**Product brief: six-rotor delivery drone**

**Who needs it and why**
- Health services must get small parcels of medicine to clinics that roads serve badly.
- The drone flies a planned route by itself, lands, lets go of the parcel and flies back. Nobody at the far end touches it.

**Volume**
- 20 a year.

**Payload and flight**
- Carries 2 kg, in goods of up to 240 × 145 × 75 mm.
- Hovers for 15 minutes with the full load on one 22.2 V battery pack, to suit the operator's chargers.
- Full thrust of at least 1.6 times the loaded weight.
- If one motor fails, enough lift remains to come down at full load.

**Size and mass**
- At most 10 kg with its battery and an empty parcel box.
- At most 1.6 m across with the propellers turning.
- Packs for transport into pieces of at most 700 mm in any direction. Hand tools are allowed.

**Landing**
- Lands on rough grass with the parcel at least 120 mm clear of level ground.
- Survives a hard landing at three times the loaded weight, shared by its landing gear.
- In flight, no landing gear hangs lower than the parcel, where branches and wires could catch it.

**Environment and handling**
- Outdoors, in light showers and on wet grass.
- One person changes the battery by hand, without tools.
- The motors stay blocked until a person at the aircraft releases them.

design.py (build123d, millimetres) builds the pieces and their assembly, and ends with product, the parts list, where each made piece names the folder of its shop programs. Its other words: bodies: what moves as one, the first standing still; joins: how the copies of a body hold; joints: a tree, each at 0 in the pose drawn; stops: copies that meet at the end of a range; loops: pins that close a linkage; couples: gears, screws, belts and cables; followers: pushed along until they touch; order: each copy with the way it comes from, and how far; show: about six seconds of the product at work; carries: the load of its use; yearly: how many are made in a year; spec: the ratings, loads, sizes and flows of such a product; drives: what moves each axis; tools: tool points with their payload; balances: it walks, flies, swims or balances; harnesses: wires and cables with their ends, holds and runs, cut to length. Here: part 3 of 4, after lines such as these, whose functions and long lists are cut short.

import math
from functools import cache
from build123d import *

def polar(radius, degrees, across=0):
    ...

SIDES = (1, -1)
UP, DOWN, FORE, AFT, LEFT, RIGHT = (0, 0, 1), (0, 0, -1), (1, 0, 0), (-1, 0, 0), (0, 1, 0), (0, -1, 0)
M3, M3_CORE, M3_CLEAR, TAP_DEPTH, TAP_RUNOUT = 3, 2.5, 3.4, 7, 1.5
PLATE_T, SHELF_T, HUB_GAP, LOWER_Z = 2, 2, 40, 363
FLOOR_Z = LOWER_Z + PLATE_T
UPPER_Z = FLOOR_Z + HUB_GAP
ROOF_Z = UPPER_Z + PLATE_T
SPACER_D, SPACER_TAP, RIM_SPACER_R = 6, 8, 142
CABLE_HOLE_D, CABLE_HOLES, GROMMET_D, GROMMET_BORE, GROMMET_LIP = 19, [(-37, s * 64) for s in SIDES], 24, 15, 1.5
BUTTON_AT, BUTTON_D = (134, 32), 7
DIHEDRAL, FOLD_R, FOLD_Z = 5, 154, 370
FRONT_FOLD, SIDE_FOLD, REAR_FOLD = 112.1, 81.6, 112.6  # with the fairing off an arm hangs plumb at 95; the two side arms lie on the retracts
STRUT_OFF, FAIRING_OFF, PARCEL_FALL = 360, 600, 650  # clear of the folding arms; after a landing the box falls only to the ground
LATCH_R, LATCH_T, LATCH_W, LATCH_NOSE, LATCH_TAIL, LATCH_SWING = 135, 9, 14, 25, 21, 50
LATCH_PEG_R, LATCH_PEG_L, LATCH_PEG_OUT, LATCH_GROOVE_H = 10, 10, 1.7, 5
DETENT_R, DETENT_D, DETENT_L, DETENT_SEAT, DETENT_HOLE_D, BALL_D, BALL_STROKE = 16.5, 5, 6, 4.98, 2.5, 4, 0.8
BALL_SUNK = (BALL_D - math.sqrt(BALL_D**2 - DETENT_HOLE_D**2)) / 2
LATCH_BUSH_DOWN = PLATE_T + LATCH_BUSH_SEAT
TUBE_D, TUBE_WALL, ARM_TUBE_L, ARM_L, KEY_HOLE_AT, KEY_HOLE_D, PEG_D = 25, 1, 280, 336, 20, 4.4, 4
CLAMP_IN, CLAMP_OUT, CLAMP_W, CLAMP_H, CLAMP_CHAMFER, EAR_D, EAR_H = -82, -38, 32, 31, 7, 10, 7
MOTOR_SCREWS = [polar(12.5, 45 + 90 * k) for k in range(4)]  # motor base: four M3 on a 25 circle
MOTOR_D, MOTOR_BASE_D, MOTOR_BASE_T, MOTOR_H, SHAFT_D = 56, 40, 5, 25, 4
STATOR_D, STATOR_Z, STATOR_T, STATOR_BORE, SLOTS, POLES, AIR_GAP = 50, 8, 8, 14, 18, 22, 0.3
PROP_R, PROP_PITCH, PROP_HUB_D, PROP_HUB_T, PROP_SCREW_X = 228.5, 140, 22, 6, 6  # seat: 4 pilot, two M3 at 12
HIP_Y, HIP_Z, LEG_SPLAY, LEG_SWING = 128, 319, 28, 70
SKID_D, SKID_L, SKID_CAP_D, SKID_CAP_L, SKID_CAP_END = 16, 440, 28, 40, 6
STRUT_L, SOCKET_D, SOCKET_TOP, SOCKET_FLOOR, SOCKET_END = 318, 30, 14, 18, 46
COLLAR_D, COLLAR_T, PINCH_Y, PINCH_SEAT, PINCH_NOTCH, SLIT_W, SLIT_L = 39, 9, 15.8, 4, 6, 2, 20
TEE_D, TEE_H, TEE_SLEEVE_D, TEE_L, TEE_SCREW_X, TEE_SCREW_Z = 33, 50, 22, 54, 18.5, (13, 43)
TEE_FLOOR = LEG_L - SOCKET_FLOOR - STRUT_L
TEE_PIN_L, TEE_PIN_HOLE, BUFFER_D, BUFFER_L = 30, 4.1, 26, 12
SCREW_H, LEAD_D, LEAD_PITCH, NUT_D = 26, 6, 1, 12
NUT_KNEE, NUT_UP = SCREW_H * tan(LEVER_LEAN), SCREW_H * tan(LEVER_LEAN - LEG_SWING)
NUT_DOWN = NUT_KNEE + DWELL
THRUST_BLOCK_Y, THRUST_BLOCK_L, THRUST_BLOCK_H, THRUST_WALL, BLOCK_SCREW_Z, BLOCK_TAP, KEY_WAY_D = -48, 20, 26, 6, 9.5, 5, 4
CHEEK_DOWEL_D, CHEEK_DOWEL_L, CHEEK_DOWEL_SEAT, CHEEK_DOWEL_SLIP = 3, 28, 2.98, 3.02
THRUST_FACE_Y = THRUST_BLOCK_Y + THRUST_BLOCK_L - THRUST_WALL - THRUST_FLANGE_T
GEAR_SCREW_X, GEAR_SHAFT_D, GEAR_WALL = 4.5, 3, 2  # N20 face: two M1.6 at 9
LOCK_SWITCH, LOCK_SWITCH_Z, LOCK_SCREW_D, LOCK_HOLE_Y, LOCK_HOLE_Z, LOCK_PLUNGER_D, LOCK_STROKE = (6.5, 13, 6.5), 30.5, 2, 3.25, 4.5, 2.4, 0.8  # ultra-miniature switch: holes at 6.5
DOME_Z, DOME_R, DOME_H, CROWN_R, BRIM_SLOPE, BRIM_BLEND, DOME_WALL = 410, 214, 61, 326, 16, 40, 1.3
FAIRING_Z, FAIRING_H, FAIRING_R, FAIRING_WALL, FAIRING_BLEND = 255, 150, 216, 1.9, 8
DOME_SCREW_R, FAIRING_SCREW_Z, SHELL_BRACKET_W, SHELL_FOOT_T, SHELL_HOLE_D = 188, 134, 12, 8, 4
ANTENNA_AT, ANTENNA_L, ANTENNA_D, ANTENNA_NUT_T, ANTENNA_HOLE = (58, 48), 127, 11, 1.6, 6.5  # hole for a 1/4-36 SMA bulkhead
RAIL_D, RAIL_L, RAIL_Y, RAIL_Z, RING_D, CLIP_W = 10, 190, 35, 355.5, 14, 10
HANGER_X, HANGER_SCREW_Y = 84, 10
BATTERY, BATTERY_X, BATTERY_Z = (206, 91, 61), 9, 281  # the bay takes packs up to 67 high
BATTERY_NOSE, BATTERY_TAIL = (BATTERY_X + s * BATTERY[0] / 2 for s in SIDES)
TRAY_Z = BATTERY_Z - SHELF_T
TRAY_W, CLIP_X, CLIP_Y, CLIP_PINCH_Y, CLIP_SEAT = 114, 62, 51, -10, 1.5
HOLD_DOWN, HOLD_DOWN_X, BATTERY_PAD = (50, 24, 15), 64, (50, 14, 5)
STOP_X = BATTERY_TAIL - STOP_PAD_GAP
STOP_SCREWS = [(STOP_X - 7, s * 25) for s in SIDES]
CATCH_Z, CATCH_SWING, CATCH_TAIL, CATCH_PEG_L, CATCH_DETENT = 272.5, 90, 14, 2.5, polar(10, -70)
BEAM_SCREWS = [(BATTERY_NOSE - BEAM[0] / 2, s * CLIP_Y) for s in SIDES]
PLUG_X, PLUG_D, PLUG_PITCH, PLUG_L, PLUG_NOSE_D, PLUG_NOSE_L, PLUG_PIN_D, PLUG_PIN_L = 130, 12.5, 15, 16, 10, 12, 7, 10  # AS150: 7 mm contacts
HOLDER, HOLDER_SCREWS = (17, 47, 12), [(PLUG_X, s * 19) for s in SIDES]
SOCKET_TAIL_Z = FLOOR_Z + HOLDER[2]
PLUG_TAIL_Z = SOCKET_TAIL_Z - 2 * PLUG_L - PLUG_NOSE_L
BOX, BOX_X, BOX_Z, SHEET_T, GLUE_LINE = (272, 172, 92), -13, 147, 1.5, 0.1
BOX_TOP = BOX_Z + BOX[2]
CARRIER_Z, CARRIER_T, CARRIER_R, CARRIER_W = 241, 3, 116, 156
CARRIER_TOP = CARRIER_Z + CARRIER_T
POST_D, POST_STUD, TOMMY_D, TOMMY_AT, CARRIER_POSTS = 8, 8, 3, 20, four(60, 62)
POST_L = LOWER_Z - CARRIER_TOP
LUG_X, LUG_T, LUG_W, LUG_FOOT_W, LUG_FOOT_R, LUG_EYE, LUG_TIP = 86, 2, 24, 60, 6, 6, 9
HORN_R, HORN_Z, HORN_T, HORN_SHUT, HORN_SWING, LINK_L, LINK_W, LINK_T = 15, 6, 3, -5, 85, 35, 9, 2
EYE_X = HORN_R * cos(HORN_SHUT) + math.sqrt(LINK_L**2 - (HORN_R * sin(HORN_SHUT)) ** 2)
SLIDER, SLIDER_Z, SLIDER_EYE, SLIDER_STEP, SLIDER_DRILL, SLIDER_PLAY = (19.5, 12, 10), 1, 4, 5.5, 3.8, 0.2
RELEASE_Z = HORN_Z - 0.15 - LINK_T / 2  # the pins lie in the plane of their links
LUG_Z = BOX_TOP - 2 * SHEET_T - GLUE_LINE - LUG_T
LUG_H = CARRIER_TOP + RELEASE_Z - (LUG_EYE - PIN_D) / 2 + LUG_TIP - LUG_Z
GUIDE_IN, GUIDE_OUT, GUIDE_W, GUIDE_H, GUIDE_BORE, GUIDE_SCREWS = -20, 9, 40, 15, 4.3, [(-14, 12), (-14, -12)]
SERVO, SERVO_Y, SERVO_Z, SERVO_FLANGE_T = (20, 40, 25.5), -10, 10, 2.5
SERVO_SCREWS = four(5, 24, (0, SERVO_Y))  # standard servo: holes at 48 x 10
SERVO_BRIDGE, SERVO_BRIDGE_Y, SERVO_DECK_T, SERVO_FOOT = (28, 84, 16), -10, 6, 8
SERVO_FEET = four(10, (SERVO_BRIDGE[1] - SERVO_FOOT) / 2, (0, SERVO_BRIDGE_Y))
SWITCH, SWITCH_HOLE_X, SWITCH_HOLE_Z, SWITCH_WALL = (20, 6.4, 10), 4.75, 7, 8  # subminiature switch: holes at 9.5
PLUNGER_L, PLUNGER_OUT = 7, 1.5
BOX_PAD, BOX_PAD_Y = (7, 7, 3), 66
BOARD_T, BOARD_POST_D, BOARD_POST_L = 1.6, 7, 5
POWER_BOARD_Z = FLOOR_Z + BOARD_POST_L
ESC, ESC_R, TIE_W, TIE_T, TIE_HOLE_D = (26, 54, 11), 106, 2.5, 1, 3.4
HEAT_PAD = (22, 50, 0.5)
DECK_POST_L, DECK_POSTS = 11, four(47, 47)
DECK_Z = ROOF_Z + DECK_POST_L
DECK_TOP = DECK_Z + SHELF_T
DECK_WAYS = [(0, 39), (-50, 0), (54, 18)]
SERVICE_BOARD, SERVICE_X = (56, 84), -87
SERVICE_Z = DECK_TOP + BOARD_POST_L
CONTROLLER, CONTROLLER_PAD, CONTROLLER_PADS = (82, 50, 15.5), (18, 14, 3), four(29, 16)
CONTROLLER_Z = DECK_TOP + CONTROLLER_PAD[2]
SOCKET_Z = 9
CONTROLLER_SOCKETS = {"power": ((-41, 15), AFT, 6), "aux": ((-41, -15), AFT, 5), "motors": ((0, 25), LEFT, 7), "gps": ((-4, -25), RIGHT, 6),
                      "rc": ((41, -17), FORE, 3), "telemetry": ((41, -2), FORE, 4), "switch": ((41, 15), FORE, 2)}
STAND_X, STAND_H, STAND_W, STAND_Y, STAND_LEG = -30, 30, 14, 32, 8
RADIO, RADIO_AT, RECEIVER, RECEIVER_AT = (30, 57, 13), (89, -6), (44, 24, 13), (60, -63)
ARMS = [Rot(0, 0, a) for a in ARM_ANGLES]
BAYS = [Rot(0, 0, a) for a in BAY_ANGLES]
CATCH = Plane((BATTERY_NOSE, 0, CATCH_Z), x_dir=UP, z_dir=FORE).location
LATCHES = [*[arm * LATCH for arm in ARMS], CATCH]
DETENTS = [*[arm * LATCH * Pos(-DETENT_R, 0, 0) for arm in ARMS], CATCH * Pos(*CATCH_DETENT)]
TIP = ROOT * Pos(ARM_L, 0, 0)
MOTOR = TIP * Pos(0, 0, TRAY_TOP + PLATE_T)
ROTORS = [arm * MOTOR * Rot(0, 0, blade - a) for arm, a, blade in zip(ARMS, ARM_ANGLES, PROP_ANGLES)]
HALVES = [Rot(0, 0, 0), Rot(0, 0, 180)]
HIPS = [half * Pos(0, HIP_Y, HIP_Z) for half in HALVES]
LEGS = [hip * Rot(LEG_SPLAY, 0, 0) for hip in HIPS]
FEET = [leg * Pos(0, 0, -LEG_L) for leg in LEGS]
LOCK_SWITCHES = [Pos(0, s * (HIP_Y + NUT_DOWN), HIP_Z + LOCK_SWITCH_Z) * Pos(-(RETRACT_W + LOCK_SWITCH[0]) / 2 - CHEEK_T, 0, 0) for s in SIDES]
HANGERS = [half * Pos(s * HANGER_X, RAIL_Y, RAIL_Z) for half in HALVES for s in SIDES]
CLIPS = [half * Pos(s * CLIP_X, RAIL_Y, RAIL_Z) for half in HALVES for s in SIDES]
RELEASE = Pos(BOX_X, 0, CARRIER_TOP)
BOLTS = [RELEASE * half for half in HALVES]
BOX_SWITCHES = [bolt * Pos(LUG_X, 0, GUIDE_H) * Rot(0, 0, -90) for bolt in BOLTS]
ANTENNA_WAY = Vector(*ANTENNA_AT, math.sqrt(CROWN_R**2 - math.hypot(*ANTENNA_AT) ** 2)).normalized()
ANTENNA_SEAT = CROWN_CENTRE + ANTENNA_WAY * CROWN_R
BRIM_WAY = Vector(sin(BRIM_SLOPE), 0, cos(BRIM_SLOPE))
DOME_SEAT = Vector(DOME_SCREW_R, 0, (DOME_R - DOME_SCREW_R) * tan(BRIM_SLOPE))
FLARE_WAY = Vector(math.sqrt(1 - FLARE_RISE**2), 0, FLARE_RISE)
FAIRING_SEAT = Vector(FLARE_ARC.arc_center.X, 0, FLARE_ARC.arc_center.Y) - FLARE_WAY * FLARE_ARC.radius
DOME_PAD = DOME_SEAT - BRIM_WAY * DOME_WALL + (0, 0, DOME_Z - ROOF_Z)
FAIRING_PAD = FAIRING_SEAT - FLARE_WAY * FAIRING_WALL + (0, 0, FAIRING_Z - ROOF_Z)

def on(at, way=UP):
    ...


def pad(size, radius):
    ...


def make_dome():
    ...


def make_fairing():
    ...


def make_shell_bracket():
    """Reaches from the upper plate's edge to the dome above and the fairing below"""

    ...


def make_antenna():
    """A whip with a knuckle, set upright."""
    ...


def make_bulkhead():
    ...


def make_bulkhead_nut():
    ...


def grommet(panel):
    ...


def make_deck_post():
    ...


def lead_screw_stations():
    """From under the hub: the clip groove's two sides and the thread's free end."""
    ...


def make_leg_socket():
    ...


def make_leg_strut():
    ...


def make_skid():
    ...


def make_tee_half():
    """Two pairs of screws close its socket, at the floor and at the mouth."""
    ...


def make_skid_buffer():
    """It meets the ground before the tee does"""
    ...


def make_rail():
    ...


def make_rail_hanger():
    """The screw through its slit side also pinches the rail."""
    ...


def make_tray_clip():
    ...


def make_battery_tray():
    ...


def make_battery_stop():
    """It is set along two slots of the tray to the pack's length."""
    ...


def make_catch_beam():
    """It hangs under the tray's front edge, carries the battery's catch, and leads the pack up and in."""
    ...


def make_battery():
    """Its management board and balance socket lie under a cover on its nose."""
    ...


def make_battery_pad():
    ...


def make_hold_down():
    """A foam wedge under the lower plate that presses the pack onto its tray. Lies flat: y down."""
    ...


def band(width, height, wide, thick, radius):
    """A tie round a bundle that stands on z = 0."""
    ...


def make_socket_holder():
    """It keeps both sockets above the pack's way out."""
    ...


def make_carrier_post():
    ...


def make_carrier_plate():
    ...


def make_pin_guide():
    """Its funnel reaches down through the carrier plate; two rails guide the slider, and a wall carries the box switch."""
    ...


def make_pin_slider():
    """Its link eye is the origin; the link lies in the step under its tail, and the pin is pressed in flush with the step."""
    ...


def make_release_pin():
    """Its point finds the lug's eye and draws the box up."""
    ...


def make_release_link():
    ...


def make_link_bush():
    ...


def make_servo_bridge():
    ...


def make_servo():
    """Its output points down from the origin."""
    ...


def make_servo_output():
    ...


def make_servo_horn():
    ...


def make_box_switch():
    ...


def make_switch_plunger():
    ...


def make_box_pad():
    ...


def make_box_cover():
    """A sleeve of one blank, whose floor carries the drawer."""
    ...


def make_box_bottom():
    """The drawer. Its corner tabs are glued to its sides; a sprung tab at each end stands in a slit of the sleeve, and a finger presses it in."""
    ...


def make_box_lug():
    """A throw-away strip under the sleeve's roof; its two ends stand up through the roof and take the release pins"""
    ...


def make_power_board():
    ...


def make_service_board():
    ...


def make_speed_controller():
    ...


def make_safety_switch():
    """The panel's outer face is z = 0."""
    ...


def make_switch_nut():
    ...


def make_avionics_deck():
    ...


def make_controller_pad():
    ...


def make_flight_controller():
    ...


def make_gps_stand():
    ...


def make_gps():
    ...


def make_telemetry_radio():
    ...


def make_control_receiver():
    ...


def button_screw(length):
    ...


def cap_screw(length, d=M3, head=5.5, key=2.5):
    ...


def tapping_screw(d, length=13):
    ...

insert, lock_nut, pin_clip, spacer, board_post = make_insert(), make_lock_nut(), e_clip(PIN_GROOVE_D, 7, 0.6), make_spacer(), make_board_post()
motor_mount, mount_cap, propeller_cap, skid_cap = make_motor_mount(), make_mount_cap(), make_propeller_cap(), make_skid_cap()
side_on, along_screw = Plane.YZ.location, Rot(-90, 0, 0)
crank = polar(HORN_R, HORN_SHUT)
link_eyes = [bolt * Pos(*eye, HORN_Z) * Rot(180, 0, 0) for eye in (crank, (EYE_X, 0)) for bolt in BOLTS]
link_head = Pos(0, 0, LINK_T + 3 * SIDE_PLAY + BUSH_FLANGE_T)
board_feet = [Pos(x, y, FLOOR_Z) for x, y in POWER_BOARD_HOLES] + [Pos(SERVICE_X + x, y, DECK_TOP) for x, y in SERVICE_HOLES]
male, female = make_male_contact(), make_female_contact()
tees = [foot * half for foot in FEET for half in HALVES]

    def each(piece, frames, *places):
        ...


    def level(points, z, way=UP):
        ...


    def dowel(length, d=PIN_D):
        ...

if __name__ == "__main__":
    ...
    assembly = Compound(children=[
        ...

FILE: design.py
        *each(make_leg_socket(), LEGS),  # Leg socket
        *each(cap_screw(12), LEGS, on((PINCH_SEAT, PINCH_Y, COLLAR_T / 2 - SOCKET_END), FORE)),  # Pinch screw, thread lock
        *each(make_leg_strut(), LEGS, Pos(0, 0, -SOCKET_FLOOR - STRUT_L)),  # Leg strut
        *each(make_tee_half(), tees),  # Tee half
        *each(dowel(TEE_PIN_L), FEET, on((0, -TEE_PIN_L / 2, TEE_FLOOR + KEY_HOLE_AT), LEFT)),  # Tee pin
        *each(cap_screw(18), tees, *[on((TEE_SCREW_X, EAR_H, z), LEFT) for z in TEE_SCREW_Z]),  # Tee screw
        *each(lock_nut, tees, *[Pos(-TEE_SCREW_X, EAR_H - 2, z) * along_screw for z in TEE_SCREW_Z]),  # Tee nut
        *each(make_skid(), FEET),  # Skid
        *each(make_skid_buffer(), tees, on((TEE_L / 2, 0, 0), FORE)),  # Skid buffer
        *[foot * on((s * SKID_L / 2, 0, 0), (s, 0, 0)) * skid_cap for foot, s in zip(FEET, SIDES)],  # Front skid cap
        *[foot * on((-s * SKID_L / 2, 0, 0), (-s, 0, 0)) * skid_cap for foot, s in zip(FEET, SIDES)],  # Rear skid cap
        *each(make_rail_hanger(), HANGERS),  # Rail hanger
        *each(insert, HANGERS, *[on((0, s * HANGER_SCREW_Y, -RING_D / 2), DOWN) for s in SIDES]),  # Hanger insert
        *each(button_screw(16), HANGERS, *[Pos(0, s * HANGER_SCREW_Y, FLOOR_Z - RAIL_Z) for s in SIDES]),  # Hanger screw, thread lock
        *each(make_rail(), HALVES, on((-RAIL_L / 2, RAIL_Y, RAIL_Z), FORE)),  # Rail
        *each(make_tray_clip(), CLIPS),  # Tray clip
        *each(insert, CLIPS, Pos(0, CLIP_PINCH_Y, RING_D / 2)),  # Clip insert
        *each(button_screw(12), CLIPS, on((0, CLIP_PINCH_Y, CLIP_SEAT - RING_D / 2), DOWN)),  # Clip screw, thread lock
        *each(insert, CLIPS, on((0, CLIP_Y - RAIL_Y, BATTERY_Z - RAIL_Z), DOWN)),  # Tray insert
        *each(button_screw(8), CLIPS, on((0, CLIP_Y - RAIL_Y, TRAY_Z - RAIL_Z), DOWN)),  # Tray screw, thread lock
        Pos(0, 0, TRAY_Z) * make_battery_tray(),  # Battery tray
        Pos(STOP_X, 0, BATTERY_Z) * make_battery_stop(),  # Battery stop
        Plane((STOP_X, 0, BATTERY_Z + 12), x_dir=LEFT, z_dir=FORE).location * make_battery_pad(),  # Battery pad
        *each(make_hold_down(), HALVES, Pos(HOLD_DOWN_X, -HOLD_DOWN[2] / 2, LOWER_Z) * Rot(-90, 0, 0)),  # Hold-down pad
        *each(insert, level(STOP_SCREWS, BATTERY_Z, DOWN)),  # Stop insert
        *each(button_screw(8), level(STOP_SCREWS, TRAY_Z, DOWN)),  # Stop screw, thread lock
        Pos(BATTERY_NOSE, 0, TRAY_Z) * make_catch_beam(),  # Catch beam
        *each(insert, level(BEAM_SCREWS, TRAY_Z) + [CATCH * Pos(0, 0, -LATCH_BUSH_DOWN)]),  # Beam insert
        *each(button_screw(8), level(BEAM_SCREWS, BATTERY_Z)),  # Beam screw, thread lock
        Pos(BATTERY_X, 0, BATTERY_Z) * make_battery(),  # Battery
        Pos(PLUG_X, 0, FLOOR_Z) * make_socket_holder(),  # Socket holder
        *each(insert, level(HOLDER_SCREWS, FLOOR_Z, DOWN)),  # Holder insert
        *each(button_screw(8), level(HOLDER_SCREWS, LOWER_Z, DOWN)),  # Holder screw, thread lock
        on((PLUG_X, -PLUG_PITCH / 2, SOCKET_TAIL_Z), DOWN) * male,  # Plus socket
        on((PLUG_X, PLUG_PITCH / 2, SOCKET_TAIL_Z), DOWN) * female,  # Minus socket
        Pos(PLUG_X, -PLUG_PITCH / 2, PLUG_TAIL_Z) * female,  # Plus plug
        Pos(PLUG_X, PLUG_PITCH / 2, PLUG_TAIL_Z) * male,  # Minus plug
        *each(make_carrier_post(), level(CARRIER_POSTS, CARRIER_TOP)),  # Carrier post
        *each(button_screw(8), level(CARRIER_POSTS, CARRIER_Z, DOWN)),  # Carrier screw, thread lock
        Pos(0, 0, CARRIER_Z) * make_carrier_plate(),  # Carrier plate
        *each(make_box_pad(), BOLTS, Pos(0, BOX_PAD_Y, -CARRIER_T - BOX_PAD[2])),  # Box pad
        *each(make_pin_guide(), BOLTS, Pos(LUG_X, 0, 0)),  # Pin guide
        *each(insert, BOLTS, *[on((LUG_X + x, y, 0), DOWN) for x, y in GUIDE_SCREWS]),  # Guide insert
        *each(button_screw(8), BOLTS, *[on((LUG_X + x, y, -CARRIER_T), DOWN) for x, y in GUIDE_SCREWS]),  # Guide screw, nylon patch
        RELEASE * make_servo_bridge(),  # Servo bridge
        *each(insert, [RELEASE], *level(SERVO_FEET, 0, DOWN)),  # Bridge insert
        *each(button_screw(8), [RELEASE], *level(SERVO_FEET, -CARRIER_T, DOWN)),  # Bridge screw, thread lock
        *each(insert, [RELEASE], *level(SERVO_SCREWS, SERVO_BRIDGE[2])),  # Servo insert
        *each(button_screw(8), [RELEASE], *level(SERVO_SCREWS, SERVO_BRIDGE[2] + SERVO_FLANGE_T)),  # Servo screw, nylon patch
        RELEASE * Pos(0, 0, SERVO_Z) * make_servo(),  # Servo
        RELEASE * Pos(0, 0, SERVO_Z) * make_servo_output(),  # Servo output
        RELEASE * Pos(0, 0, HORN_Z) * Rot(0, 0, HORN_SHUT) * make_servo_horn(),  # Servo horn
        RELEASE * on((0, 0, HORN_Z), DOWN) * button_screw(6),  # Horn screw, thread lock
        *each(make_release_link(), BOLTS, Pos(*crank, RELEASE_Z - LINK_T / 2) * Rot(0, 0, math.degrees(math.asin(-crank[1] / LINK_L)))),  # Release link
        *each(make_link_bush(), link_eyes),  # Link bush
        *each(button_screw(6), link_eyes[:2], link_head),  # Link screw, thread lock
        *each(button_screw(8), link_eyes[2:], link_head),  # Slider screw, thread lock
        *each(make_pin_slider(), BOLTS, Pos(EYE_X, 0, SLIDER_Z)),  # Pin slider
        *each(make_release_pin(), BOLTS, on((EYE_X + SLIDER_STEP, 0, RELEASE_Z), FORE)),  # Release pin
        *each(make_box_switch(), BOX_SWITCHES),  # Box switch
        *each(make_switch_plunger(), BOLTS, Pos(LUG_X, 0, LUG_Z + LUG_H - CARRIER_TOP)),  # Switch plunger
        *each(tapping_screw(2.2), BOX_SWITCHES, *[on((s * SWITCH_HOLE_X, SWITCH[1] / 2, SWITCH_HOLE_Z), LEFT) for s in SIDES]),  # Switch screw
        Pos(BOX_X, 0, BOX_Z) * make_box_cover(),  # Box cover
        Pos(BOX_X, 0, BOX_Z + SHEET_T) * make_box_bottom(),  # Box bottom
        Pos(BOX_X, 0, LUG_Z) * make_box_lug(),  # Box lug
        Pos(0, 0, POWER_BOARD_Z) * make_power_board(),  # Power board
        Pos(SERVICE_X, 0, SERVICE_Z) * make_service_board(),  # Service board
        *each(board_post, board_feet),  # Board post
        *each(button_screw(16), board_feet[:4], on((0, 0, -PLATE_T), DOWN)),  # Board screw
        *each(button_screw(16), board_feet[4:], on((0, 0, -SHELF_T), DOWN)),  # Board screw
        *each(lock_nut, board_feet, Pos(0, 0, BOARD_POST_L + BOARD_T)),  # Board nut
        *each(pad(HEAT_PAD, 1), BAYS, Pos(ESC_R, 0, FLOOR_Z)),  # Thermal pad
        *each(make_speed_controller(), BAYS, Pos(ESC_R, 0, FLOOR_Z + HEAT_PAD[2])),  # Speed controller
        *each(band(ESC[0], ESC[2] + HEAT_PAD[2] + PLATE_T, TIE_W, TIE_T, 2), BAYS, Pos(ESC_R, 0, LOWER_Z) * Rot(0, 0, 90)),  # Controller tie
        on((*BUTTON_AT, LOWER_Z), DOWN) * make_safety_switch(),  # Safety switch
        on((*BUTTON_AT, LOWER_Z), DOWN) * make_switch_nut(),  # Switch nut
        *each(make_deck_post(), level(DECK_POSTS, ROOF_Z)),  # Deck post
        *each(button_screw(8), level(DECK_POSTS, UPPER_Z, DOWN)),  # Post screw, thread lock
        *each(button_screw(6), level(DECK_POSTS, DECK_TOP)),  # Deck screw, thread lock
        *each(grommet(PLATE_T), level(CABLE_HOLES, LOWER_Z) + level(CABLE_HOLES, UPPER_Z)),  # Hub grommet
        *each(grommet(SHELF_T), level(DECK_WAYS, DECK_Z)),  # Deck grommet
        Pos(0, 0, DECK_Z) * make_avionics_deck(),  # Avionics deck
        *each(make_controller_pad(), level(CONTROLLER_PADS, DECK_TOP)),  # Controller pad
        Pos(0, 0, CONTROLLER_Z) * make_flight_controller(),  # Flight controller
        Pos(STAND_X, 0, DECK_TOP) * make_gps_stand(),  # GPS stand
        *each(insert, level([(STAND_X, s * STAND_Y) for s in SIDES], DECK_TOP, DOWN)),  # Stand insert
        *each(button_screw(8), level([(STAND_X, s * STAND_Y) for s in SIDES], DECK_Z, DOWN)),  # Stand screw, thread lock
        Pos(STAND_X, 0, DECK_TOP + STAND_H) * make_gps(),  # GPS receiver
        Pos(*RADIO_AT, DECK_TOP) * make_telemetry_radio(),  # Telemetry radio
        Pos(*RECEIVER_AT, DECK_TOP) * make_control_receiver(),  # Control receiver
        *each(make_shell_bracket(), BAYS, Pos(0, 0, ROOF_Z)),  # Shell bracket
        *each(button_screw(16), BAYS, Pos(RIM_SPACER_R, 0, ROOF_Z + SHELL_FOOT_T)),  # Rim screw, thread lock
        *each(insert, BAYS, Pos(0, 0, ROOF_Z) * on(DOME_PAD, BRIM_WAY)),  # Dome insert
        *each(insert, BAYS, Pos(0, 0, ROOF_Z) * on(FAIRING_PAD, FLARE_WAY)),  # Fairing insert
        Pos(0, 0, FAIRING_Z) * make_fairing(),  # Fairing
        *each(button_screw(8), BAYS, Pos(0, 0, FAIRING_Z) * on(FAIRING_SEAT, FLARE_WAY)),  # Fairing screw, nylon patch
        Pos(0, 0, DOME_Z) * make_dome(),  # Dome
        *each(button_screw(8), BAYS, Pos(0, 0, DOME_Z) * on(DOME_SEAT, BRIM_WAY)),  # Dome screw, nylon patch
        Pos(0, 0, DOME_Z) * on(ANTENNA_SEAT - ANTENNA_WAY * (DOME_WALL + 0.03), ANTENNA_WAY) * make_bulkhead(),  # Antenna bulkhead
        Pos(0, 0, DOME_Z) * on(ANTENNA_SEAT, ANTENNA_WAY) * make_bulkhead_nut(),  # Bulkhead nut
        Pos(0, 0, DOME_Z) * Pos(ANTENNA_SEAT + ANTENNA_WAY * ANTENNA_NUT_T) * make_antenna(),  # Antenna
    ])


# The product's description


def copies(name, count, group=0):
    """The names of one of several like groups of copies."""
    return [f"{name}-{group * count + i + 1}" for i in range(count)]


def locked(name, count, group=0):
    return copies(name + ", thread lock", count, group)


def patched(name, count, group=0):
    return copies(name + ", nylon patch", count, group)


def point(frame, *at):
    return list((frame * Pos(*at)).position)


def heading(frame, way):
    return list((frame * Pos(way)).position - frame.position)


def put(names, way, travel, frame=Location(), **more):
    return {"put": [names] if isinstance(names, str) else names, "from": heading(frame, way), "travel": travel, **more}


def group(name, first, *steps):
    return {"group": name, "steps": [{"put": [first] if isinstance(first, str) else first}, *steps]}


def made(folder, material, finish, **more):
    return {"folder": folder, "material": material, "finish": finish, **more}


def unit(name, material, finish, grams, *threads, **more):
    return {"bought": name, "material": material, "finish": finish, "grams": grams, **({"threads": list(threads)} if threads else {}), **more}


def thread(start, end, d=M3, pitch=0.5, male=False):
    return {"male": male, "d": d, "pitch": pitch, "from": list(start), "to": list(end)}


ALU, HARD_ALU, LAMINATE, STAINLESS, BRASS, ACETAL = "aluminium 6061-T6", "aluminium 7075-T6", "phenolic laminate", "stainless steel 303", "brass C360", "acetal (POM)"
CARBON, BLACK, ANODISED, ORANGE, WHITE = "#26262a plastic", "#1c1c20 plastic", "#2a282c anodised", "#f4502c plastic", "#f2f2f4 plastic"
OUTRUNNER = "brushless outrunner motor 5008, 340 rpm/V, 22.2 V 700 W, sensorless, on two 684ZZ ball bearings"
GEAR_MOTOR = "N20 gear motor 6 V 100:1 295 rpm with Hall encoder and suppression capacitor"

RELEASE_SERVO = "low-profile metal-gear servo 6 V 1.5 N m with potentiometer"
MICROSWITCH = "subminiature microswitch 30 V 0.1 A with long-stroke plunger, 4.5 mm travel, switching after 1 mm"
SEALED_SWITCH = "sealed ultra-miniature microswitch 30 V 0.1 A with leads and cam plunger, 2 mm travel, switching after 0.4 mm"
BALL_PLUNGER = "press-in spring ball plunger 5 x 6, 4 mm ball, 0.8 mm stroke, 5 to 11 N"
LOCKED_SCREWS = {"ISO7380 M3x6": ["Horn", "Link", "Deck", "Motor", "Block"], "ISO7380 M3x8": ["Spacer", "Bracket", "Tray", "Carrier", "Bridge", "Stand", "Post", "Stop", "Beam", "Holder", "Slider"],
                 "ISO7380 M3x10": ["Cheek"], "ISO7380 M3x12": ["Retract", "Clip"], "ISO7380 M3x16": ["Rim", "Cap", "Hanger"], "ISO7380 M3x20": ["Latch"],
                 "ISO4762 M3x12": ["Pinch"], "ISO4762 M2x3": ["Sleeve"], "ISO4762 M1.6x6": ["Gear motor"], "ISO4026 M3x3": ["Set"]}

pieces = {
    "Dome": made("dome", "PC", "#14141f plastic"),
    "Fairing": made("fairing", "ASA", WHITE),
    "Shell bracket": made("shell_bracket", "PA12", BLACK),
    "Lower plate": made("lower_plate", HARD_ALU, ANODISED),
    "Upper plate": made("upper_plate", HARD_ALU, ANODISED),
    "Hub rib": made("hub_rib", ALU, ANODISED),
    "Spacer": made("spacer", ALU, ANODISED, threads=[thread((0, 0, 0), (0, 0, SPACER_TAP)), thread((0, 0, HUB_GAP), (0, 0, HUB_GAP - SPACER_TAP))]),
    "Arm bracket": made("arm_bracket", ALU, ANODISED),
    "Arm pin": made("arm_pin", "stainless steel 420", "stainless steel"),
    "Latch": made("latch", HARD_ALU, "#f4502c anodised"),
    "Latch bush": made("latch_bush", STAINLESS, "stainless steel"),
    "Root sleeve": made("root_sleeve", ALU, ANODISED),
    "Arm tube": made("arm_tube", ALU, ANODISED),
    "Front motor mount": made("motor_mount", "PA12", ORANGE),
    "Motor mount": made("motor_mount", "PA12", BLACK),
    "Front mount cap": made("mount_cap", "PA12", ORANGE),
    "Mount cap": made("mount_cap", "PA12", BLACK),
    "Motor plate": made("motor_plate", HARD_ALU, ANODISED),
    "Hub cap": made("propeller_cap", ALU, ANODISED),
    "Red hub cap": made("propeller_cap", ALU, "#b8322a anodised"),
    "Motor block": made("motor_block", ALU, ANODISED),
    "Thrust block": made("thrust_block", ALU, ANODISED),
    "Retract cheek": made("retract_cheek", HARD_ALU, ANODISED),
    "Mirrored cheek": made("mirrored_cheek", HARD_ALU, ANODISED),
    "Thrust bush": made("thrust_bush", "phosphor bronze", "bronze"),
    "Lead screw": made("lead_screw", STAINLESS, "stainless steel", threads=[thread((0, 0, lead_screw_stations()[2]), (0, 0, lead_screw_stations()[1] - 2.5), LEAD_D, LEAD_PITCH, True)]),
    "Barrel nut": made("barrel_nut", BRASS, "brass", threads=[thread((0, -NUT_D / 2, 0), (0, NUT_D / 2, 0), LEAD_D, LEAD_PITCH)]),
    "Leg pin": made("leg_pin", "stainless steel 420", "stainless steel"),
    "Leg lever": made("leg_lever", HARD_ALU, ANODISED),
    "Leg socket": made("leg_socket", ALU, ANODISED),
    "Leg strut": made("leg_strut", ALU, ANODISED),
    "Tee half": made("tee_half", "PA12", BLACK),
    "Skid": made("skid", ALU, ANODISED),
    "Rail hanger": made("rail_hanger", "PA12", BLACK),
    "Rail": made("rail", ALU, ANODISED),
    "Tray clip": made("tray_clip", "PA12", BLACK),
    "Battery tray": made("battery_tray", LAMINATE, CARBON),
    "Battery stop": made("battery_stop", "PA12", BLACK),
    "Battery pad": made("battery_pad", "foam", "black foam"),
    "Hold-down pad": made("hold_down_pad", "foam", "black foam"),
    "Battery catch": made("battery_catch", "PA12", BLACK),
    "Catch beam": made("catch_beam", "PA12", BLACK),
    "Socket holder": made("socket_holder", "PA12", BLACK),
    "Carrier post": made("carrier_post", HARD_ALU, ANODISED, threads=[thread((0, 0, POST_L + POST_STUD), (0, 0, POST_L + 1), male=True), thread((0, 0, 0), (0, 0, TAP_DEPTH))]),
    "Carrier plate": made("carrier_plate", LAMINATE, CARBON),
    "Box pad": made("box_pad", "foam", "black foam"),
    "Pin guide": made("pin_guide", "PA12", BLACK),
    "Servo bridge": made("servo_bridge", "PA12", BLACK),
    "Release link": made("release_link", ACETAL, BLACK),
    "Link bush": made("link_bush", STAINLESS, "stainless steel"),
    "Pin slider": made("pin_slider", ALU, ANODISED),
    "Release pin": made("release_pin", STAINLESS, "stainless steel"),
    "Box cover": made("box_cover", "PET", WHITE),
    "Box bottom": made("box_bottom", "PET", WHITE),
    "Box lug": made("box_lug", "PET", WHITE),
    "Power board": made("power_board", "FR4", "black FR4"),
    "Service board": made("service_board", "FR4", "green FR4"),
    "Board post": made("board_post", ACETAL, BLACK),
    "Deck post": made("deck_post", ALU, ANODISED),
    "Avionics deck": made("avionics_deck", LAMINATE, CARBON),
    "Controller pad": made("controller_pad", "foam", "black foam"),
    "GPS stand": made("gps_stand", "PA12", BLACK),
    "Motor base": unit(OUTRUNNER, ALU, ANODISED, 20, *[thread((x, y, 0), (x, y, MOTOR_BASE_T)) for x, y in MOTOR_SCREWS]),
    "Motor stator": unit(OUTRUNNER, "copper", "copper", 92),
    "Motor bell": unit(OUTRUNNER, ALU, "#c8cacc anodised", 16, *[thread((s * PROP_SCREW_X, 0, MOTOR_H), (s * PROP_SCREW_X, 0, MOTOR_H - 6)) for s in SIDES]),
    "Magnet ring": unit(OUTRUNNER, "mild steel S235", "#16161e paint", 38),
    "Propeller CCW": unit("carbon propeller 18 x 5.5 in, anticlockwise", "carbon fibre", CARBON, 34),
    "Propeller CW": unit("carbon propeller 18 x 5.5 in, clockwise", "carbon fibre", CARBON, 34),
    "Gear motor": unit(GEAR_MOTOR, "steel", "zinc steel", 12, *[thread((s * GEAR_SCREW_X, 0, 0), (s * GEAR_SCREW_X, 0, -3), 1.6, 0.35) for s in SIDES]),
    "Gear motor shaft": unit(GEAR_MOTOR, "stainless steel", "stainless steel", 0.6),
    "Front skid cap": unit("ribbed end cap for 16 mm tube", "rubber EPDM", "#f4502c rubber", 18),
    "Rear skid cap": unit("ribbed end cap for 16 mm tube, black", "rubber EPDM", "black rubber", 18),
    "Skid buffer": unit("buffer ring 26 x 12 for 16 mm tube, 50 Shore A", "rubber EPDM", "black rubber", 4.5),
    "Battery": unit("lithium-polymer battery 6S 22.2 V 22 Ah 25C with BMS (balancing, thermistor, charge protection; no cut-off in flight), balance socket and AWG8 leads", "plastic", "#4a1820 plastic", 2600),
    "Plus plug": unit("AS150 anti-spark connector 60 V 150 A, shrouded female, red", "PA6", "#c8281e plastic", 8),
    "Minus plug": unit("AS150 connector 60 V 150 A, shrouded male, black", "PA6", BLACK, 8),
    "Plus socket": unit("AS150 anti-spark connector 60 V 150 A, shrouded male, red", "PA6", "#c8281e plastic", 9),
    "Minus socket": unit("AS150 connector 60 V 150 A, shrouded female, black", "PA6", BLACK, 8),
    **{f"{name} grommet": unit("grommet 15 x 19 x 24 for a 2 mm panel", "rubber EPDM", "black rubber", 1.1) for name in ("Hub", "Deck")},
    "Detent": unit(BALL_PLUNGER, STAINLESS, "stainless steel", 0.4),
    "Detent ball": unit(BALL_PLUNGER, "stainless steel 420", "stainless steel", 0.26),
    "Lock switch": unit(SEALED_SWITCH, "plastic", BLACK, 1),
    "Lock switch plunger": unit(SEALED_SWITCH, "plastic", WHITE, 0.04),
    "Thermal pad": unit("self-adhesive thermal pad 22 x 50 x 0.5, 3 W/mK", "silicone", "grey rubber", 1.3),
    "Servo": unit(RELEASE_SERVO, "plastic", BLACK, 44),
    "Servo output": unit(RELEASE_SERVO, "stainless steel", "stainless steel", 1.3, thread((0, 0, -3), (0, 0, 3.5))),
    "Servo horn": unit("double servo horn 25T, M3 holes at 30", ALU, "#2848b0 anodised", 3, *[thread((s * HORN_R, 0, 0), (s * HORN_R, 0, HORN_T)) for s in SIDES]),
    "Box switch": unit(MICROSWITCH, "plastic", BLACK, 2),
    "Switch plunger": unit(MICROSWITCH, "plastic", "red plastic", 0.1),
    "Speed controller": unit("brushless speed controller 6S 40 A, opto-coupled, sealed, with an aluminium heat plate underneath", "plastic", BLACK, 32),
    "Controller tie": unit("cable tie 2.5 x 100", "PA6", WHITE, 0.3, flexible=True),
    "Safety switch": unit("momentary panel push button M7, 30 V 0.5 A", "plastic", "red plastic", 4, thread((0, 0, -PLATE_T), (0, 0, 4), BUTTON_D, 0.75, True)),
    "Switch nut": unit("panel nut M7 x 0.75", "stainless steel", "stainless steel", 1, thread((0, 0, 0), (0, 0, 2), BUTTON_D, 0.75)),
    "Flight controller": unit("autopilot 5 V 2.5 W with gyroscopes, accelerometers and barometer", "plastic", "#34343a plastic", 38),
    "GPS receiver": unit("satellite receiver with compass 5 V 0.3 W", "plastic", WHITE, 32),
    "Telemetry radio": unit("telemetry radio modem 900 MHz 5 V 1 W", "plastic", "#8c9096 plastic", 20),
    "Control receiver": unit("S.BUS control receiver 2.4 GHz 5 V 0.5 W", "plastic", BLACK, 14),
    "Antenna bulkhead": unit("SMA bulkhead adapter 1/4-36 with a sealing ring in its flange", "brass", "gold", 5, thread((0, 0, 0), (0, 0, 8), 6.35, 0.706, True)),
    "Bulkhead nut": unit("SMA nut 1/4-36", "brass", "gold", 0.3, thread((0, 0, 0), (0, 0, ANTENNA_NUT_T), 6.35, 0.706)),
    "Antenna": unit("whip antenna 900 MHz with SMA knuckle", "plastic", BLACK, 16, thread((0, 0, 0), ANTENNA_WAY * 8, 6.35, 0.706)),
    "Bearing outer ring": unit(OUTRUNNER, "bearing steel 100Cr6", "steel", 0.7),
    "Bearing inner ring": unit(OUTRUNNER, "bearing steel 100Cr6", "steel", 0.3),
    "Shaft clip": unit(OUTRUNNER, "stainless spring steel 301", "stainless steel", 0.1),
    "Wave washer": unit("wave washer 7.3 x 12 x 0.2, free height 1.3, 25 N/mm", "stainless spring steel 301", "stainless steel", 0.1, flexible=True),
    "Lead screw clip": {"bought": "DIN6799 5"},
    "Latch peg": {"bought": f"ISO2338 4x{LATCH_PEG_L}"},
    "Lever dowel": unit("hardened dowel pin ISO 8734 4 m6 x 20", "stainless steel 420", "stainless steel", 2),
    "Switch screw": {"bought": "TAPPING 2.2x13"},
    "Lock switch screw, nylon patch": {"bought": "ISO4762 M2x10"},
    "Dome screw, nylon patch": {"bought": "ISO7380 M3x8", "finish": "black zinc steel"},
    **{f"{name} screw, nylon patch": {"bought": "ISO7380 M3x8"} for name in ("Servo", "Fairing", "Guide")},
    "Plate screw": {"bought": "ISO4762 M3x12", "finish": "black zinc steel"},
    "Board screw": {"bought": "ISO7380 M3x16"},
    "Stop pin": {"bought": "ISO2338 4x40"},
    "Tee pin": {"bought": f"ISO2338 4x{TEE_PIN_L}"},
    "Cheek dowel": {"bought": f"ISO2338 {CHEEK_DOWEL_D}x{CHEEK_DOWEL_L}"},
    **{f"{name} clip": {"bought": "DIN6799 3.2"} for name in ("Arm pin", "Leg pin")},
    **{f"{name} screw": {"bought": "ISO4762 M3x18", "finish": "black zinc steel"} for name in ("Clamp", "Tee")},
    **{f"{name} nut": {"bought": "ISO10511 M3"} for name in ("Clamp", "Plate", "Tee", "Board")},
    **{f"{name} insert": {"bought": "INSERT M3x6"} for name in ("Hanger", "Clip", "Tray", "Bridge", "Servo", "Stand", "Dome", "Fairing", "Stop", "Beam", "Holder", "Guide")},
    **{f"{name} screw, thread lock": {"bought": size} for size, names in LOCKED_SCREWS.items() for name in names},
}

bodies, joins, joints, stops, loops, couples, followers, drives = {"airframe": []}, [], [], [], [], [], [], []
arm_steps, latch_steps, shell_steps, retract_steps, strut_steps = [], [], [], [], []

MOUNTS = ["Front motor mount-1", *copies("Motor mount", 4), "Front motor mount-2"]
MOUNT_CAPS = ["Front mount cap-1", *copies("Mount cap", 4), "Front mount cap-2"]
HUB_CAPS = [*copies("Hub cap", 4), "Red hub cap-1", "Hub cap-5"]
PROPELLERS = [f"Propeller {hand}-{n}" for n in (1, 2, 3) for hand in ("CCW", "CW")]

# For transport the parcel is dropped, the struts are pulled and the fairing is unscrewed; then the arms fold.
UNSCREWED = 360 * 16
FAIRING_FREE = {"release": HORN_SWING, "parcel drop": PARCEL_FALL, "left strut": STRUT_OFF, "right strut": STRUT_OFF} | {f"fairing screw {n}": UNSCREWED for n in range(1, 7)}
bodies["fairing"] = ["Fairing-1"]
joints += [{"name": "fairing", "type": "slide", "on": "airframe", "moves": "fairing", "at": [0, 0, FAIRING_Z], "axis": DOWN, "range": [0, FAIRING_OFF], "after": FAIRING_FREE, "comes_out": True, "lifted": True,
            "holds_by": [*patched("Fairing screw", 1), "Fairing-1"]}]
for n, bay in enumerate(BAYS, 1):
    name = f"fairing screw {n}"
    bodies[name] = patched("Fairing screw", 1, n - 1)
    joints += [{"name": name, "type": "screw", "on": "airframe", "moves": name, "at": point(bay * Pos(0, 0, FAIRING_Z), *FAIRING_SEAT), "axis": heading(bay, FLARE_WAY), "pitch": 0.5, "range": [0, UNSCREWED], "comes_out": True}]

for n, (latch, detent) in enumerate(zip(LATCHES, DETENTS), 1):
    plunger, click = [f"Detent-{n}", f"Detent ball-{n}"], f"detent {n}"
    if latch is CATCH:
        name, swing, slotted, parts = "battery catch", [-CATCH_SWING, 0], "Catch beam-1", ["Battery catch-1"]
    else:
        name, swing, slotted, parts = f"latch {n}", [0, LATCH_SWING], "Upper plate-1", [f"Latch-{n}", f"Latch peg-{n}"]
    steps = [group(name, parts[0], *[put(c, DOWN, 12, latch) for c in (*parts[1:], plunger)]), put(f"@{name}", UP, 25, latch)]
    joins += [[c, parts[0], "press"] for c in (*parts[1:], plunger[0])]
    bodies[name], bodies[click] = [*parts, plunger[0]], plunger[1:]
    joints += [{"name": name, "type": "hinge", "on": "airframe", "moves": name, "at": point(latch, 0, 0, LATCH_T / 2), "axis": heading(latch, UP), "range": swing, "holds_by": [f"Wave washer-{n}", parts[0]]},
               {"name": click, "type": "slide", "on": name, "moves": click, "at": point(detent, 0, 0, BALL_D / 2), "axis": heading(detent, DOWN), "range": [-BALL_SUNK, BALL_STROKE - BALL_SUNK]}]
    followers += [{"joint": click, "between": [plunger[1], slotted], "toward": 1}]
    stops += [{"joint": name, "at": at, "between": [parts[-1], slotted]} for at in swing]
    latch_steps.append(steps + [put(c, UP, 25, latch) for c in (f"Wave washer-{n}", f"Latch bush-{n}", locked("Latch screw", 1, n - 1))])

for k, arm in enumerate(ARMS):
    n, tip = k + 1, arm * TIP
    sleeve, arm_tube, base, stator, bell, ring = (f"{name}-{n}" for name in ("Root sleeve", "Arm tube", "Motor base", "Motor stator", "Motor bell", "Magnet ring"))
    outer, inner = copies("Bearing outer ring", 2, k), copies("Bearing inner ring", 2, k)
    bodies[f"arm {n}"] = [sleeve, arm_tube, *locked("Sleeve screw", 1, k), MOUNTS[k], MOUNT_CAPS[k], f"Motor plate-{n}", base, stator, *outer, *locked("Motor screw", 4, k),
                          *[c for name in ("Clamp screw", "Clamp nut", "Plate screw", "Plate nut") for c in copies(name, 4, k)]]
    bodies[f"rotor {n}"] = [bell, ring, *inner, f"Shaft clip-{n}", PROPELLERS[k], HUB_CAPS[k], *locked("Cap screw", 2, k)]
    joins += [[arm_tube, sleeve, "glue"], [f"Stop pin-{n}", f"Arm bracket-{n}", "press"]]
    fold, rest = [(FRONT_FOLD, [arm_tube, "Catch beam-1"]), (SIDE_FOLD, [sleeve, f"Retract cheek-{k // 3 + 1}"]), (REAR_FOLD, [arm_tube, "Carrier plate-1"])][min(k, 5 - k)]
    joints += [{"name": f"fold {n}", "type": "hinge", "on": "airframe", "moves": f"arm {n}", "at": point(arm, FOLD_R, 0, FOLD_Z), "axis": heading(arm, LEFT), "range": [0, fold], "lifted": True,
                "after": FAIRING_FREE | {"fairing": FAIRING_OFF, f"latch {n}": LATCH_SWING}, "holds_by": [f"Latch-{n}", sleeve]},
               {"name": f"rotor {n}", "type": "hinge", "on": f"arm {n}", "moves": f"rotor {n}", "at": point(arm * MOTOR, 0, 0, STATOR_Z), "axis": heading(tip, UP)}]
    stops += [{"joint": f"fold {n}", "at": 0, "between": [sleeve, f"Stop pin-{n}"]}, {"joint": f"fold {n}", "at": fold, "between": rest}]
    drives += [{"joint": f"rotor {n}", "by": [stator, ring], "rated": 0.45, "peak": 0.8, "speed": 6300 * 6}]
    arm_steps += [
        group(f"motor {n}", [base, stator, bell, ring, *outer, *inner, f"Shaft clip-{n}"], put(f"Motor plate-{n}", DOWN, 10, tip), put(locked("Motor screw", 4, k), DOWN, 10, tip)),
        group(f"arm {n}", sleeve, put(arm_tube, FORE, 45, tip), put(locked("Sleeve screw", 1, k), UP, 15, tip), put(MOUNTS[k], DOWN, 25, tip), put(MOUNT_CAPS[k], UP, 30, tip),
              put(copies("Clamp nut", 4, k) + copies("Plate nut", 4, k), DOWN, 20, tip), put(copies("Clamp screw", 4, k), UP, 30, tip), put(f"@motor {n}", UP, 30, tip), put(copies("Plate screw", 4, k), UP, 50, tip)),
        put(f"@arm {n}", FORE, 30, arm), put(f"Arm pin-{n}", LEFT, 48, arm), put(copies("Arm pin clip", 2, k), FORE, 15, arm)]
    shell_steps += [group(f"shell bracket {n}", f"Shell bracket-{n}", put(f"Dome insert-{n}", BRIM_WAY, 10, BAYS[k]), put(f"Fairing insert-{n}", FLARE_WAY, 10, BAYS[k])), put(f"@shell bracket {n}", UP, 40)]

for k, (side, hip, leg) in enumerate(zip(("left", "right"), HIPS, LEGS)):
    n = k + 1
    socket, strut, skid, screw, nut, dowel_pin = (f"{name}-{n}" for name in ("Leg socket", "Leg strut", "Skid", "Lead screw", "Barrel nut", "Lever dowel"))
    levers, tee, buffers, cheek_dowels = (copies(name, 2, k) for name in ("Leg lever", "Tee half", "Skid buffer", "Cheek dowel"))
    tee_screws, tee_nuts = ([copies(name, 2, 2 * k + half) for half in (0, 1)] for name in ("Tee screw", "Tee nut"))
    caps, gear_motor, switch = [f"Front skid cap-{n}", f"Rear skid cap-{n}"], [f"Gear motor-{n}", f"Gear motor shaft-{n}"], [f"Lock switch-{n}", f"Lock switch plunger-{n}"]
    bodies[f"{side} leg"] = [socket, dowel_pin, *levers, f"Leg pin-{n}", *copies("Leg pin clip", 2, k), *locked("Pinch screw", 1, k)]
    bodies[f"{side} strut"] = [strut, skid, *tee, f"Tee pin-{n}", *sum(tee_screws + tee_nuts, []), *buffers, *caps]
    bodies[f"{side} nut"] = [nut]
    bodies[f"{side} screw"] = [screw, f"Lead screw clip-{n}", gear_motor[1], *locked("Set screw", 1, k)]
    bodies[f"{side} lock plunger"] = switch[1:]
    joins += [*[[c, f"Thrust block-{n}", "press"] for c in (f"Thrust bush-{n}", *cheek_dowels)], [dowel_pin, socket, "press"], *[[c, skid, "press"] for c in caps + buffers]]
    joints += [{"name": f"{side} retract", "type": "hinge", "on": "airframe", "moves": f"{side} leg", "at": point(hip, 0, 0, 0), "axis": heading(hip, FORE), "range": [0, LEG_SWING], "lifted": True},
               {"name": f"{side} strut", "type": "slide", "on": f"{side} leg", "moves": f"{side} strut", "at": point(leg, 0, 0, -SOCKET_END), "axis": heading(leg, DOWN), "range": [0, STRUT_OFF],
                "comes_out": True, "lifted": True, "holds_by": [socket, strut]},  # the pinch screw is slackened first
               {"name": f"{side} nut", "type": "slide", "on": "airframe", "moves": f"{side} nut", "at": point(hip, 0, NUT_DOWN, SCREW_H), "axis": heading(hip, LEFT), "range": [NUT_UP - NUT_DOWN, 0], "lifted": True},
               {"name": f"{side} screw", "type": "hinge", "on": "airframe", "moves": f"{side} screw", "at": point(hip, 0, THRUST_FACE_Y + THRUST_WALL / 2, SCREW_H), "axis": heading(hip, LEFT)},
               {"name": f"{side} lock switch", "type": "slide", "on": "airframe", "moves": f"{side} lock plunger", "at": point(LOCK_SWITCHES[k], 0, 0, 0), "axis": DOWN, "range": [0, LOCK_STROKE]}]
    stops += [{"joint": f"{side} retract", "at": 0, "between": [levers[0], f"Thrust block-{n}"]}]
    followers += [{"joint": f"{side} retract", "between": [levers[0], nut], "pushed": True}, {"joint": f"{side} lock switch", "between": [switch[1], nut], "toward": 1}]
    # The thread, the thrust bush and the trunnions' slots get synthetic PTFE grease, NLGI 2, at assembly and at each service
    couples += [{"follows": f"{side} screw", "drive": f"{side} nut", "ratio": -360 / LEAD_PITCH, "between": [screw, nut]}]
    drives += [{"joint": f"{side} nut", "by": gear_motor, "rated": 54, "peak": 136, "speed": 3.5}]
    retract_steps += [
        group(f"{side} gear motor", f"Motor block-{n}", put(gear_motor, RIGHT, 15, hip), put(locked("Gear motor screw", 2, k), LEFT, 15, hip)),
        group(f"{side} socket", socket, put(dowel_pin, FORE, 25, hip)),
        group(f"{side} retract", f"Thrust block-{n}", put(cheek_dowels, FORE, 30, hip), put(f"Thrust bush-{n}", RIGHT, 25, hip), put(screw, RIGHT, 85, hip), put(f"Lead screw clip-{n}", AFT, 20, hip), put(nut, LEFT, 20, hip),
              put(f"@{side} gear motor", RIGHT, 15, hip), put(locked("Block screw", 2, k), RIGHT, 40, hip), put(locked("Set screw", 1, k), FORE, 15, hip),
              put(levers[0], FORE, 30, hip), put(f"@{side} socket", AFT, 40, hip), put(levers[1], AFT, 30, hip),
              put(f"Retract cheek-{n}", FORE, 30, hip), put(f"Mirrored cheek-{n}", AFT, 30, hip), put(locked("Cheek screw", 2, 2 * k), FORE, 30, hip), put(locked("Cheek screw", 2, 2 * k + 1), AFT, 30, hip),
              put(f"Leg pin-{n}", FORE, 40, hip), put(copies("Leg pin clip", 2, k), DOWN, 6), put(switch, AFT, 20), put(patched("Lock switch screw", 2, k), AFT, 20)),
        put(f"@{side} retract", DOWN, 30)]
    strut_steps += [
        group(f"{side} strut", tee[0], put(skid, RIGHT, 20, leg), put(f"Tee pin-{n}", RIGHT, 25, leg), put(strut, RIGHT, 35, leg), put(tee[1], RIGHT, 25, leg), put(tee_nuts[0], LEFT, 15, leg), put(tee_nuts[1], RIGHT, 15, leg),
              put(tee_screws[0], LEFT, 25, leg), put(tee_screws[1], RIGHT, 25, leg), put(buffers[0], FORE, 200, leg), put(buffers[1], AFT, 200, leg), put(caps[0], FORE, 40), put(caps[1], AFT, 40)),
        put(f"@{side} strut", DOWN, 60, leg), put(locked("Pinch screw", 1, k), FORE, 30, leg)]

bodies["horn"] = ["Servo output-1", "Servo horn-1", *locked("Horn screw", 1), *copies("Link bush", 2), *locked("Link screw", 2)]
bodies["parcel"] = ["Box cover-1", "Box bottom-1", "Box lug-1"]
joints += [{"name": "release", "type": "hinge", "on": "airframe", "moves": "horn", "at": point(RELEASE, 0, 0, SERVO_Z), "axis": UP, "range": [0, HORN_SWING]},
           {"name": "parcel drop", "type": "slide", "on": "airframe", "moves": "parcel", "at": [BOX_X, 0, BOX_TOP], "axis": DOWN, "range": [0, PARCEL_FALL], "after": {"release": HORN_SWING}, "comes_out": True, "lifted": True, "holds_by": ["Release pin-1", "Box lug-1"]}]
drives += [{"joint": "release", "by": ["Servo-1", "Servo output-1"], "rated": 0.5, "peak": 1.5, "speed": 300}]
for n, (end, bolt) in enumerate(zip(("front", "rear"), BOLTS), 1):
    bodies[f"{end} link"] = [f"Release link-{n}"]
    bodies[f"{end} plunger"] = [f"Switch plunger-{n}"]
    bodies[f"{end} pin"] = [f"Pin slider-{n}", f"Release pin-{n}", f"Link bush-{n + 2}", *locked("Slider screw", 1, n - 1)]
    joins += [[f"Release pin-{n}", f"Pin slider-{n}", "press"], [f"Box pad-{n}", "Carrier plate-1", "glue"]]
    joints += [{"name": f"{end} link", "type": "hinge", "on": "horn", "moves": f"{end} link", "at": point(bolt, *polar(HORN_R, HORN_SHUT), HORN_Z - 1), "axis": UP},
               {"name": f"{end} pin", "type": "slide", "on": "airframe", "moves": f"{end} pin", "at": point(bolt, LUG_X + GUIDE_IN / 2, 0, RELEASE_Z), "axis": heading(bolt, AFT)},
               {"name": f"{end} box switch", "type": "slide", "on": "airframe", "moves": f"{end} plunger", "at": point(BOX_SWITCHES[n - 1], 0, 0, 0), "axis": DOWN, "range": [0, PLUNGER_OUT]}]
    followers += [{"joint": f"{end} box switch", "between": [f"Switch plunger-{n}", "Box lug-1"], "toward": 1}]
    loops += [{"between": [f"{end} link", f"{end} pin"], "at": point(bolt, EYE_X, 0, HORN_Z - 1), "axis": UP}]

INSERTS = [("Hanger", "Rail hanger", 4, 2), ("Clip", "Tray clip", 4, 1), ("Tray", "Tray clip", 4, 1), ("Bridge", "Servo bridge", 1, 4), ("Servo", "Servo bridge", 1, 4), ("Stand", "GPS stand", 1, 2),
           ("Dome", "Shell bracket", 6, 1), ("Fairing", "Shell bracket", 6, 1), ("Stop", "Battery stop", 1, 2), ("Beam", "Catch beam", 1, 3), ("Holder", "Socket holder", 1, 2), ("Guide", "Pin guide", 2, 2)]
joins += [[c, f"{host}-{k + 1}", "press"] for name, host, hosts, count in INSERTS for k in range(hosts) for c in copies(f"{name} insert", count, k)]  # knurled inserts, melted in with a hot tip
joins += [[c, f"Rail-{k + 1}", "clamp"] for name in ("Rail hanger", "Tray clip") for k in range(2) for c in copies(name, 2, k)]
# Epoxy holds only the arm tubes and the two sockets; what else is glued sticks with adhesive foam or tape
joins += [[c, "Lower plate-1", "glue"] for c in copies("Thermal pad", 6) + copies("Hold-down pad", 2)]
joins += [[f"{name}-{n}", f"Speed controller-{n}", how] for name, how in (("Thermal pad", "glue"), ("Controller tie", "tie")) for n in range(1, 7)]
joins += [[c, other, "glue"] for c in copies("Controller pad", 4) for other in ("Avionics deck-1", "Flight controller-1")]
joins += [["Battery pad-1", "Battery stop-1", "glue"], *[[f"{pole} socket-1", "Socket holder-1", "glue"] for pole in ("Plus", "Minus")]]
joins += [["Telemetry radio-1", "Avionics deck-1", "glue"], ["Control receiver-1", "Avionics deck-1", "glue"], ["GPS receiver-1", "GPS stand-1", "glue"], ["Box lug-1", "Box cover-1", "glue"], ["Box bottom-1", "Box cover-1", "snap"]]
joins += [[f"{pole} plug-1", f"{pole} socket-1", "press"] for pole in ("Plus", "Minus")]  # sprung contacts that a hand pulls apart

order = [
    {"put": ["Lower plate-1"]}, put(copies("Hub grommet", 2), UP, 10),
    *[step for n, arm in enumerate(ARMS, 1) for step in (group(f"bracket {n}", f"Arm bracket-{n}", put(f"Stop pin-{n}", LEFT, 45, arm)), put(f"@bracket {n}", UP, 45))],
    put(copies("Spacer", 6), UP, 45), put(locked("Bracket screw", 24) + locked("Spacer screw", 6), DOWN, 12),
    *[step for k in range(4) for step in (group(f"hanger {k + 1}", f"Rail hanger-{k + 1}", put(copies("Hanger insert", 2, k), DOWN, 10)), put(f"@hanger {k + 1}", DOWN, 20))],
    put(locked("Hanger screw", 8), UP, 60),
    group("sockets", "Socket holder-1", put(copies("Holder insert", 2), DOWN, 10), put(["Plus socket-1", "Minus socket-1"], DOWN, 15)), put("@sockets", UP, 60), put(locked("Holder screw", 2), DOWN, 25),
    put(copies("Board screw", 4), DOWN, 35), put(copies("Board post", 4), UP, 45), put("Power board-1", UP, 45), put(copies("Board nut", 4), UP, 40),
    put(copies("Thermal pad", 6), UP, 45), put(copies("Speed controller", 6), UP, 45), {"put": copies("Controller tie", 6), "in_place": "tied"}, put("Safety switch-1", UP, 55), put("Switch nut-1", DOWN, 20),
    *arm_steps,
    group("upper plate", "Upper plate-1", put(copies("Spacer", 10)[6:] + copies("Hub rib", 4), DOWN, 10), put(locked("Spacer screw", 18)[6:], UP, 12), put(copies("Deck post", 4), UP, 10), put(locked("Post screw", 4), DOWN, 50),
          put(copies("Hub grommet", 2, 1), UP, 20)),
    put("@upper plate", UP, 100), put(locked("Bracket screw", 24, 1), UP, 20),
    *sum(latch_steps[:6], []), *shell_steps, put(locked("Rim screw", 6), UP, 25),
    *retract_steps, put(locked("Retract screw", 8), DOWN, 20),
    *[group(f"clip {n}", f"Tray clip-{n}", put(f"Clip insert-{n}", UP, 10), put(f"Tray insert-{n}", DOWN, 10), put(locked("Clip screw", 1, n - 1), DOWN, 20)) for n in range(1, 5)],
    group("stop", "Battery stop-1", put(copies("Stop insert", 2), DOWN, 10), put("Battery pad-1", FORE, 10)),
    group("beam", "Catch beam-1", put(copies("Beam insert", 2), UP, 10), put("Beam insert-3", FORE, 15)),
    group("tray", "Battery tray-1", *[put(f"@clip {n}", UP, 20) for n in range(1, 5)], put(locked("Tray screw", 4), DOWN, 12),
          put("@stop", UP, 80), put(locked("Stop screw", 2), DOWN, 12), put("@beam", DOWN, 10), put(locked("Beam screw", 2), UP, 15)),
    put(copies("Hold-down pad", 2), DOWN, 30), put("@tray", DOWN, 110), put(copies("Rail", 2), AFT, 260),
    put(copies("Carrier post", 4), DOWN, 110),
    *[group(f"bolt {n}", f"Pin slider-{n}", put(f"Release pin-{n}", FORE, 12, bolt)) for n, bolt in enumerate(BOLTS, 1)],
    group("guide 1", "Pin guide-1", put(copies("Guide insert", 2), DOWN, 10), put(["Box switch-1", "Switch plunger-1"], UP, 15), put(copies("Switch screw", 2), FORE, 16)),
    group("guide 2", "Pin guide-2", put(copies("Guide insert", 2, 1), DOWN, 10), put(["Box switch-2", "Switch plunger-2"], UP, 15), put(copies("Switch screw", 2, 1), AFT, 16)),
    group("carrier", "Servo bridge-1", put(copies("Servo insert", 4), UP, 10), put(copies("Bridge insert", 4), DOWN, 10), put(["Servo-1", "Servo output-1"], UP, 20), put(patched("Servo screw", 4), UP, 30),
          put("Servo horn-1", DOWN, 20), put(locked("Horn screw", 1), DOWN, 20),
          put(copies("Release link", 2), DOWN, 20), put("@bolt 1", UP, 35), put("@bolt 2", UP, 35), put(copies("Link bush", 4), DOWN, 20), put(locked("Link screw", 2) + locked("Slider screw", 2), DOWN, 20),
          put("@guide 1", FORE, 70), put("@guide 2", AFT, 70), put("Carrier plate-1", DOWN, 20), put(locked("Bridge screw", 4) + patched("Guide screw", 4), DOWN, 20), put(copies("Box pad", 2), DOWN, 10)),
    put("@carrier", DOWN, 50), put(locked("Carrier screw", 4), DOWN, 15),
    group("stand", "GPS stand-1", put(copies("Stand insert", 2), DOWN, 10), put("GPS receiver-1", UP, 10)),
    group("deck", "Avionics deck-1", put(copies("Deck grommet", 3), UP, 10), put(copies("Board screw", 4, 1), DOWN, 20), put(copies("Board post", 4, 1), UP, 20), put("Service board-1", UP, 20), put(copies("Board nut", 4, 1), UP, 25),
          put(copies("Controller pad", 4), UP, 20), put("Flight controller-1", UP, 20), put(["Telemetry radio-1", "Control receiver-1"], UP, 25), put("@stand", UP, 30), put(locked("Stand screw", 2), DOWN, 12)),
    put("@deck", UP, 50), put(locked("Deck screw", 4), UP, 50),
    put("Battery-1", FORE, 320), *latch_steps[6],
    put("Fairing-1", DOWN, 180), *[put(patched("Fairing screw", 1, n - 1), FLARE_WAY, 15, bay) for n, bay in enumerate(BAYS, 1)],
    *strut_steps,
    group("dome", "Dome-1", put("Antenna bulkhead-1", -ANTENNA_WAY, 20), put("Bulkhead nut-1", ANTENNA_WAY, 20), put("Antenna-1", ANTENNA_WAY, 20)),
    put("@dome", UP, 70), *[put(patched("Dome screw", 1, n - 1), BRIM_WAY, 15, bay) for n, bay in enumerate(BAYS, 1)],
    *[{"put": [plug], "path": [[0, 0, -15], [100, 0, 0]]} for plug in ("Minus plug-1", "Plus plug-1")],
    *[put(names, UP, 25, rotor) for k, rotor in enumerate(ROTORS) for names in (PROPELLERS[k], HUB_CAPS[k], locked("Cap screw", 2, k))],
    group("box", "Box cover-1", {"put": ["Box lug-1"], "path": [[0, 0, -30], [BOX[0], 0, 0]]}, put("Box bottom-1", FORE, BOX[0] + 10)),
    put("@box", DOWN, 40),  # with the release open
]


def spin(turns):
    return {f"rotor {n}": (-1) ** (n + 1) * 360 * turns for n in range(1, 7)}


def gear(travel):
    return {"left nut": travel, "right nut": travel}


def socket_on(copy, by, at, out, row, frame=Location(), **more):
    return {"on": copy, "by": by, "at": point(frame, *at), "out": heading(frame, out), "row": heading(frame, row), **more}


def power_board(reference, **more):
    return {"board": "Power board-1", "ref": reference, **more}


def service_board(reference, **more):
    return {"board": "Service board-1", "ref": reference, **more}


def autopilot(name, **more):
    at, out, pins = CONTROLLER_SOCKETS[name]
    return socket_on("Flight controller-1", f"JST GH {pins}", (*at, CONTROLLER_Z + SOCKET_Z), out, (-out[1], out[0], 0), **more)


def cores(a, b, size, *wires):
    """Pin to like pin: (net, colour, amps) from pin 1 on."""
    return [[net, f"{a}.{pin}", f"{b}.{pin}", f"{size} {colour}", amps] for pin, (net, colour, amps) in enumerate(wires, 1)]


def lead(name, after, a, b, via, size, *wires, cover=None, **holds):
    return {"name": name, "after": after, "ends": {"a": a, "b": b}, "holds": holds, "runs": [{"via": ["a", *via, "b"], **({"cover": cover} if cover else {})}], "wires": cores("a", "b", size, *wires)}


def tie(copy, at, along, frame=Location(), **more):
    return {"tie": copy, "at": point(frame, *at), "along": heading(frame, along), **more}
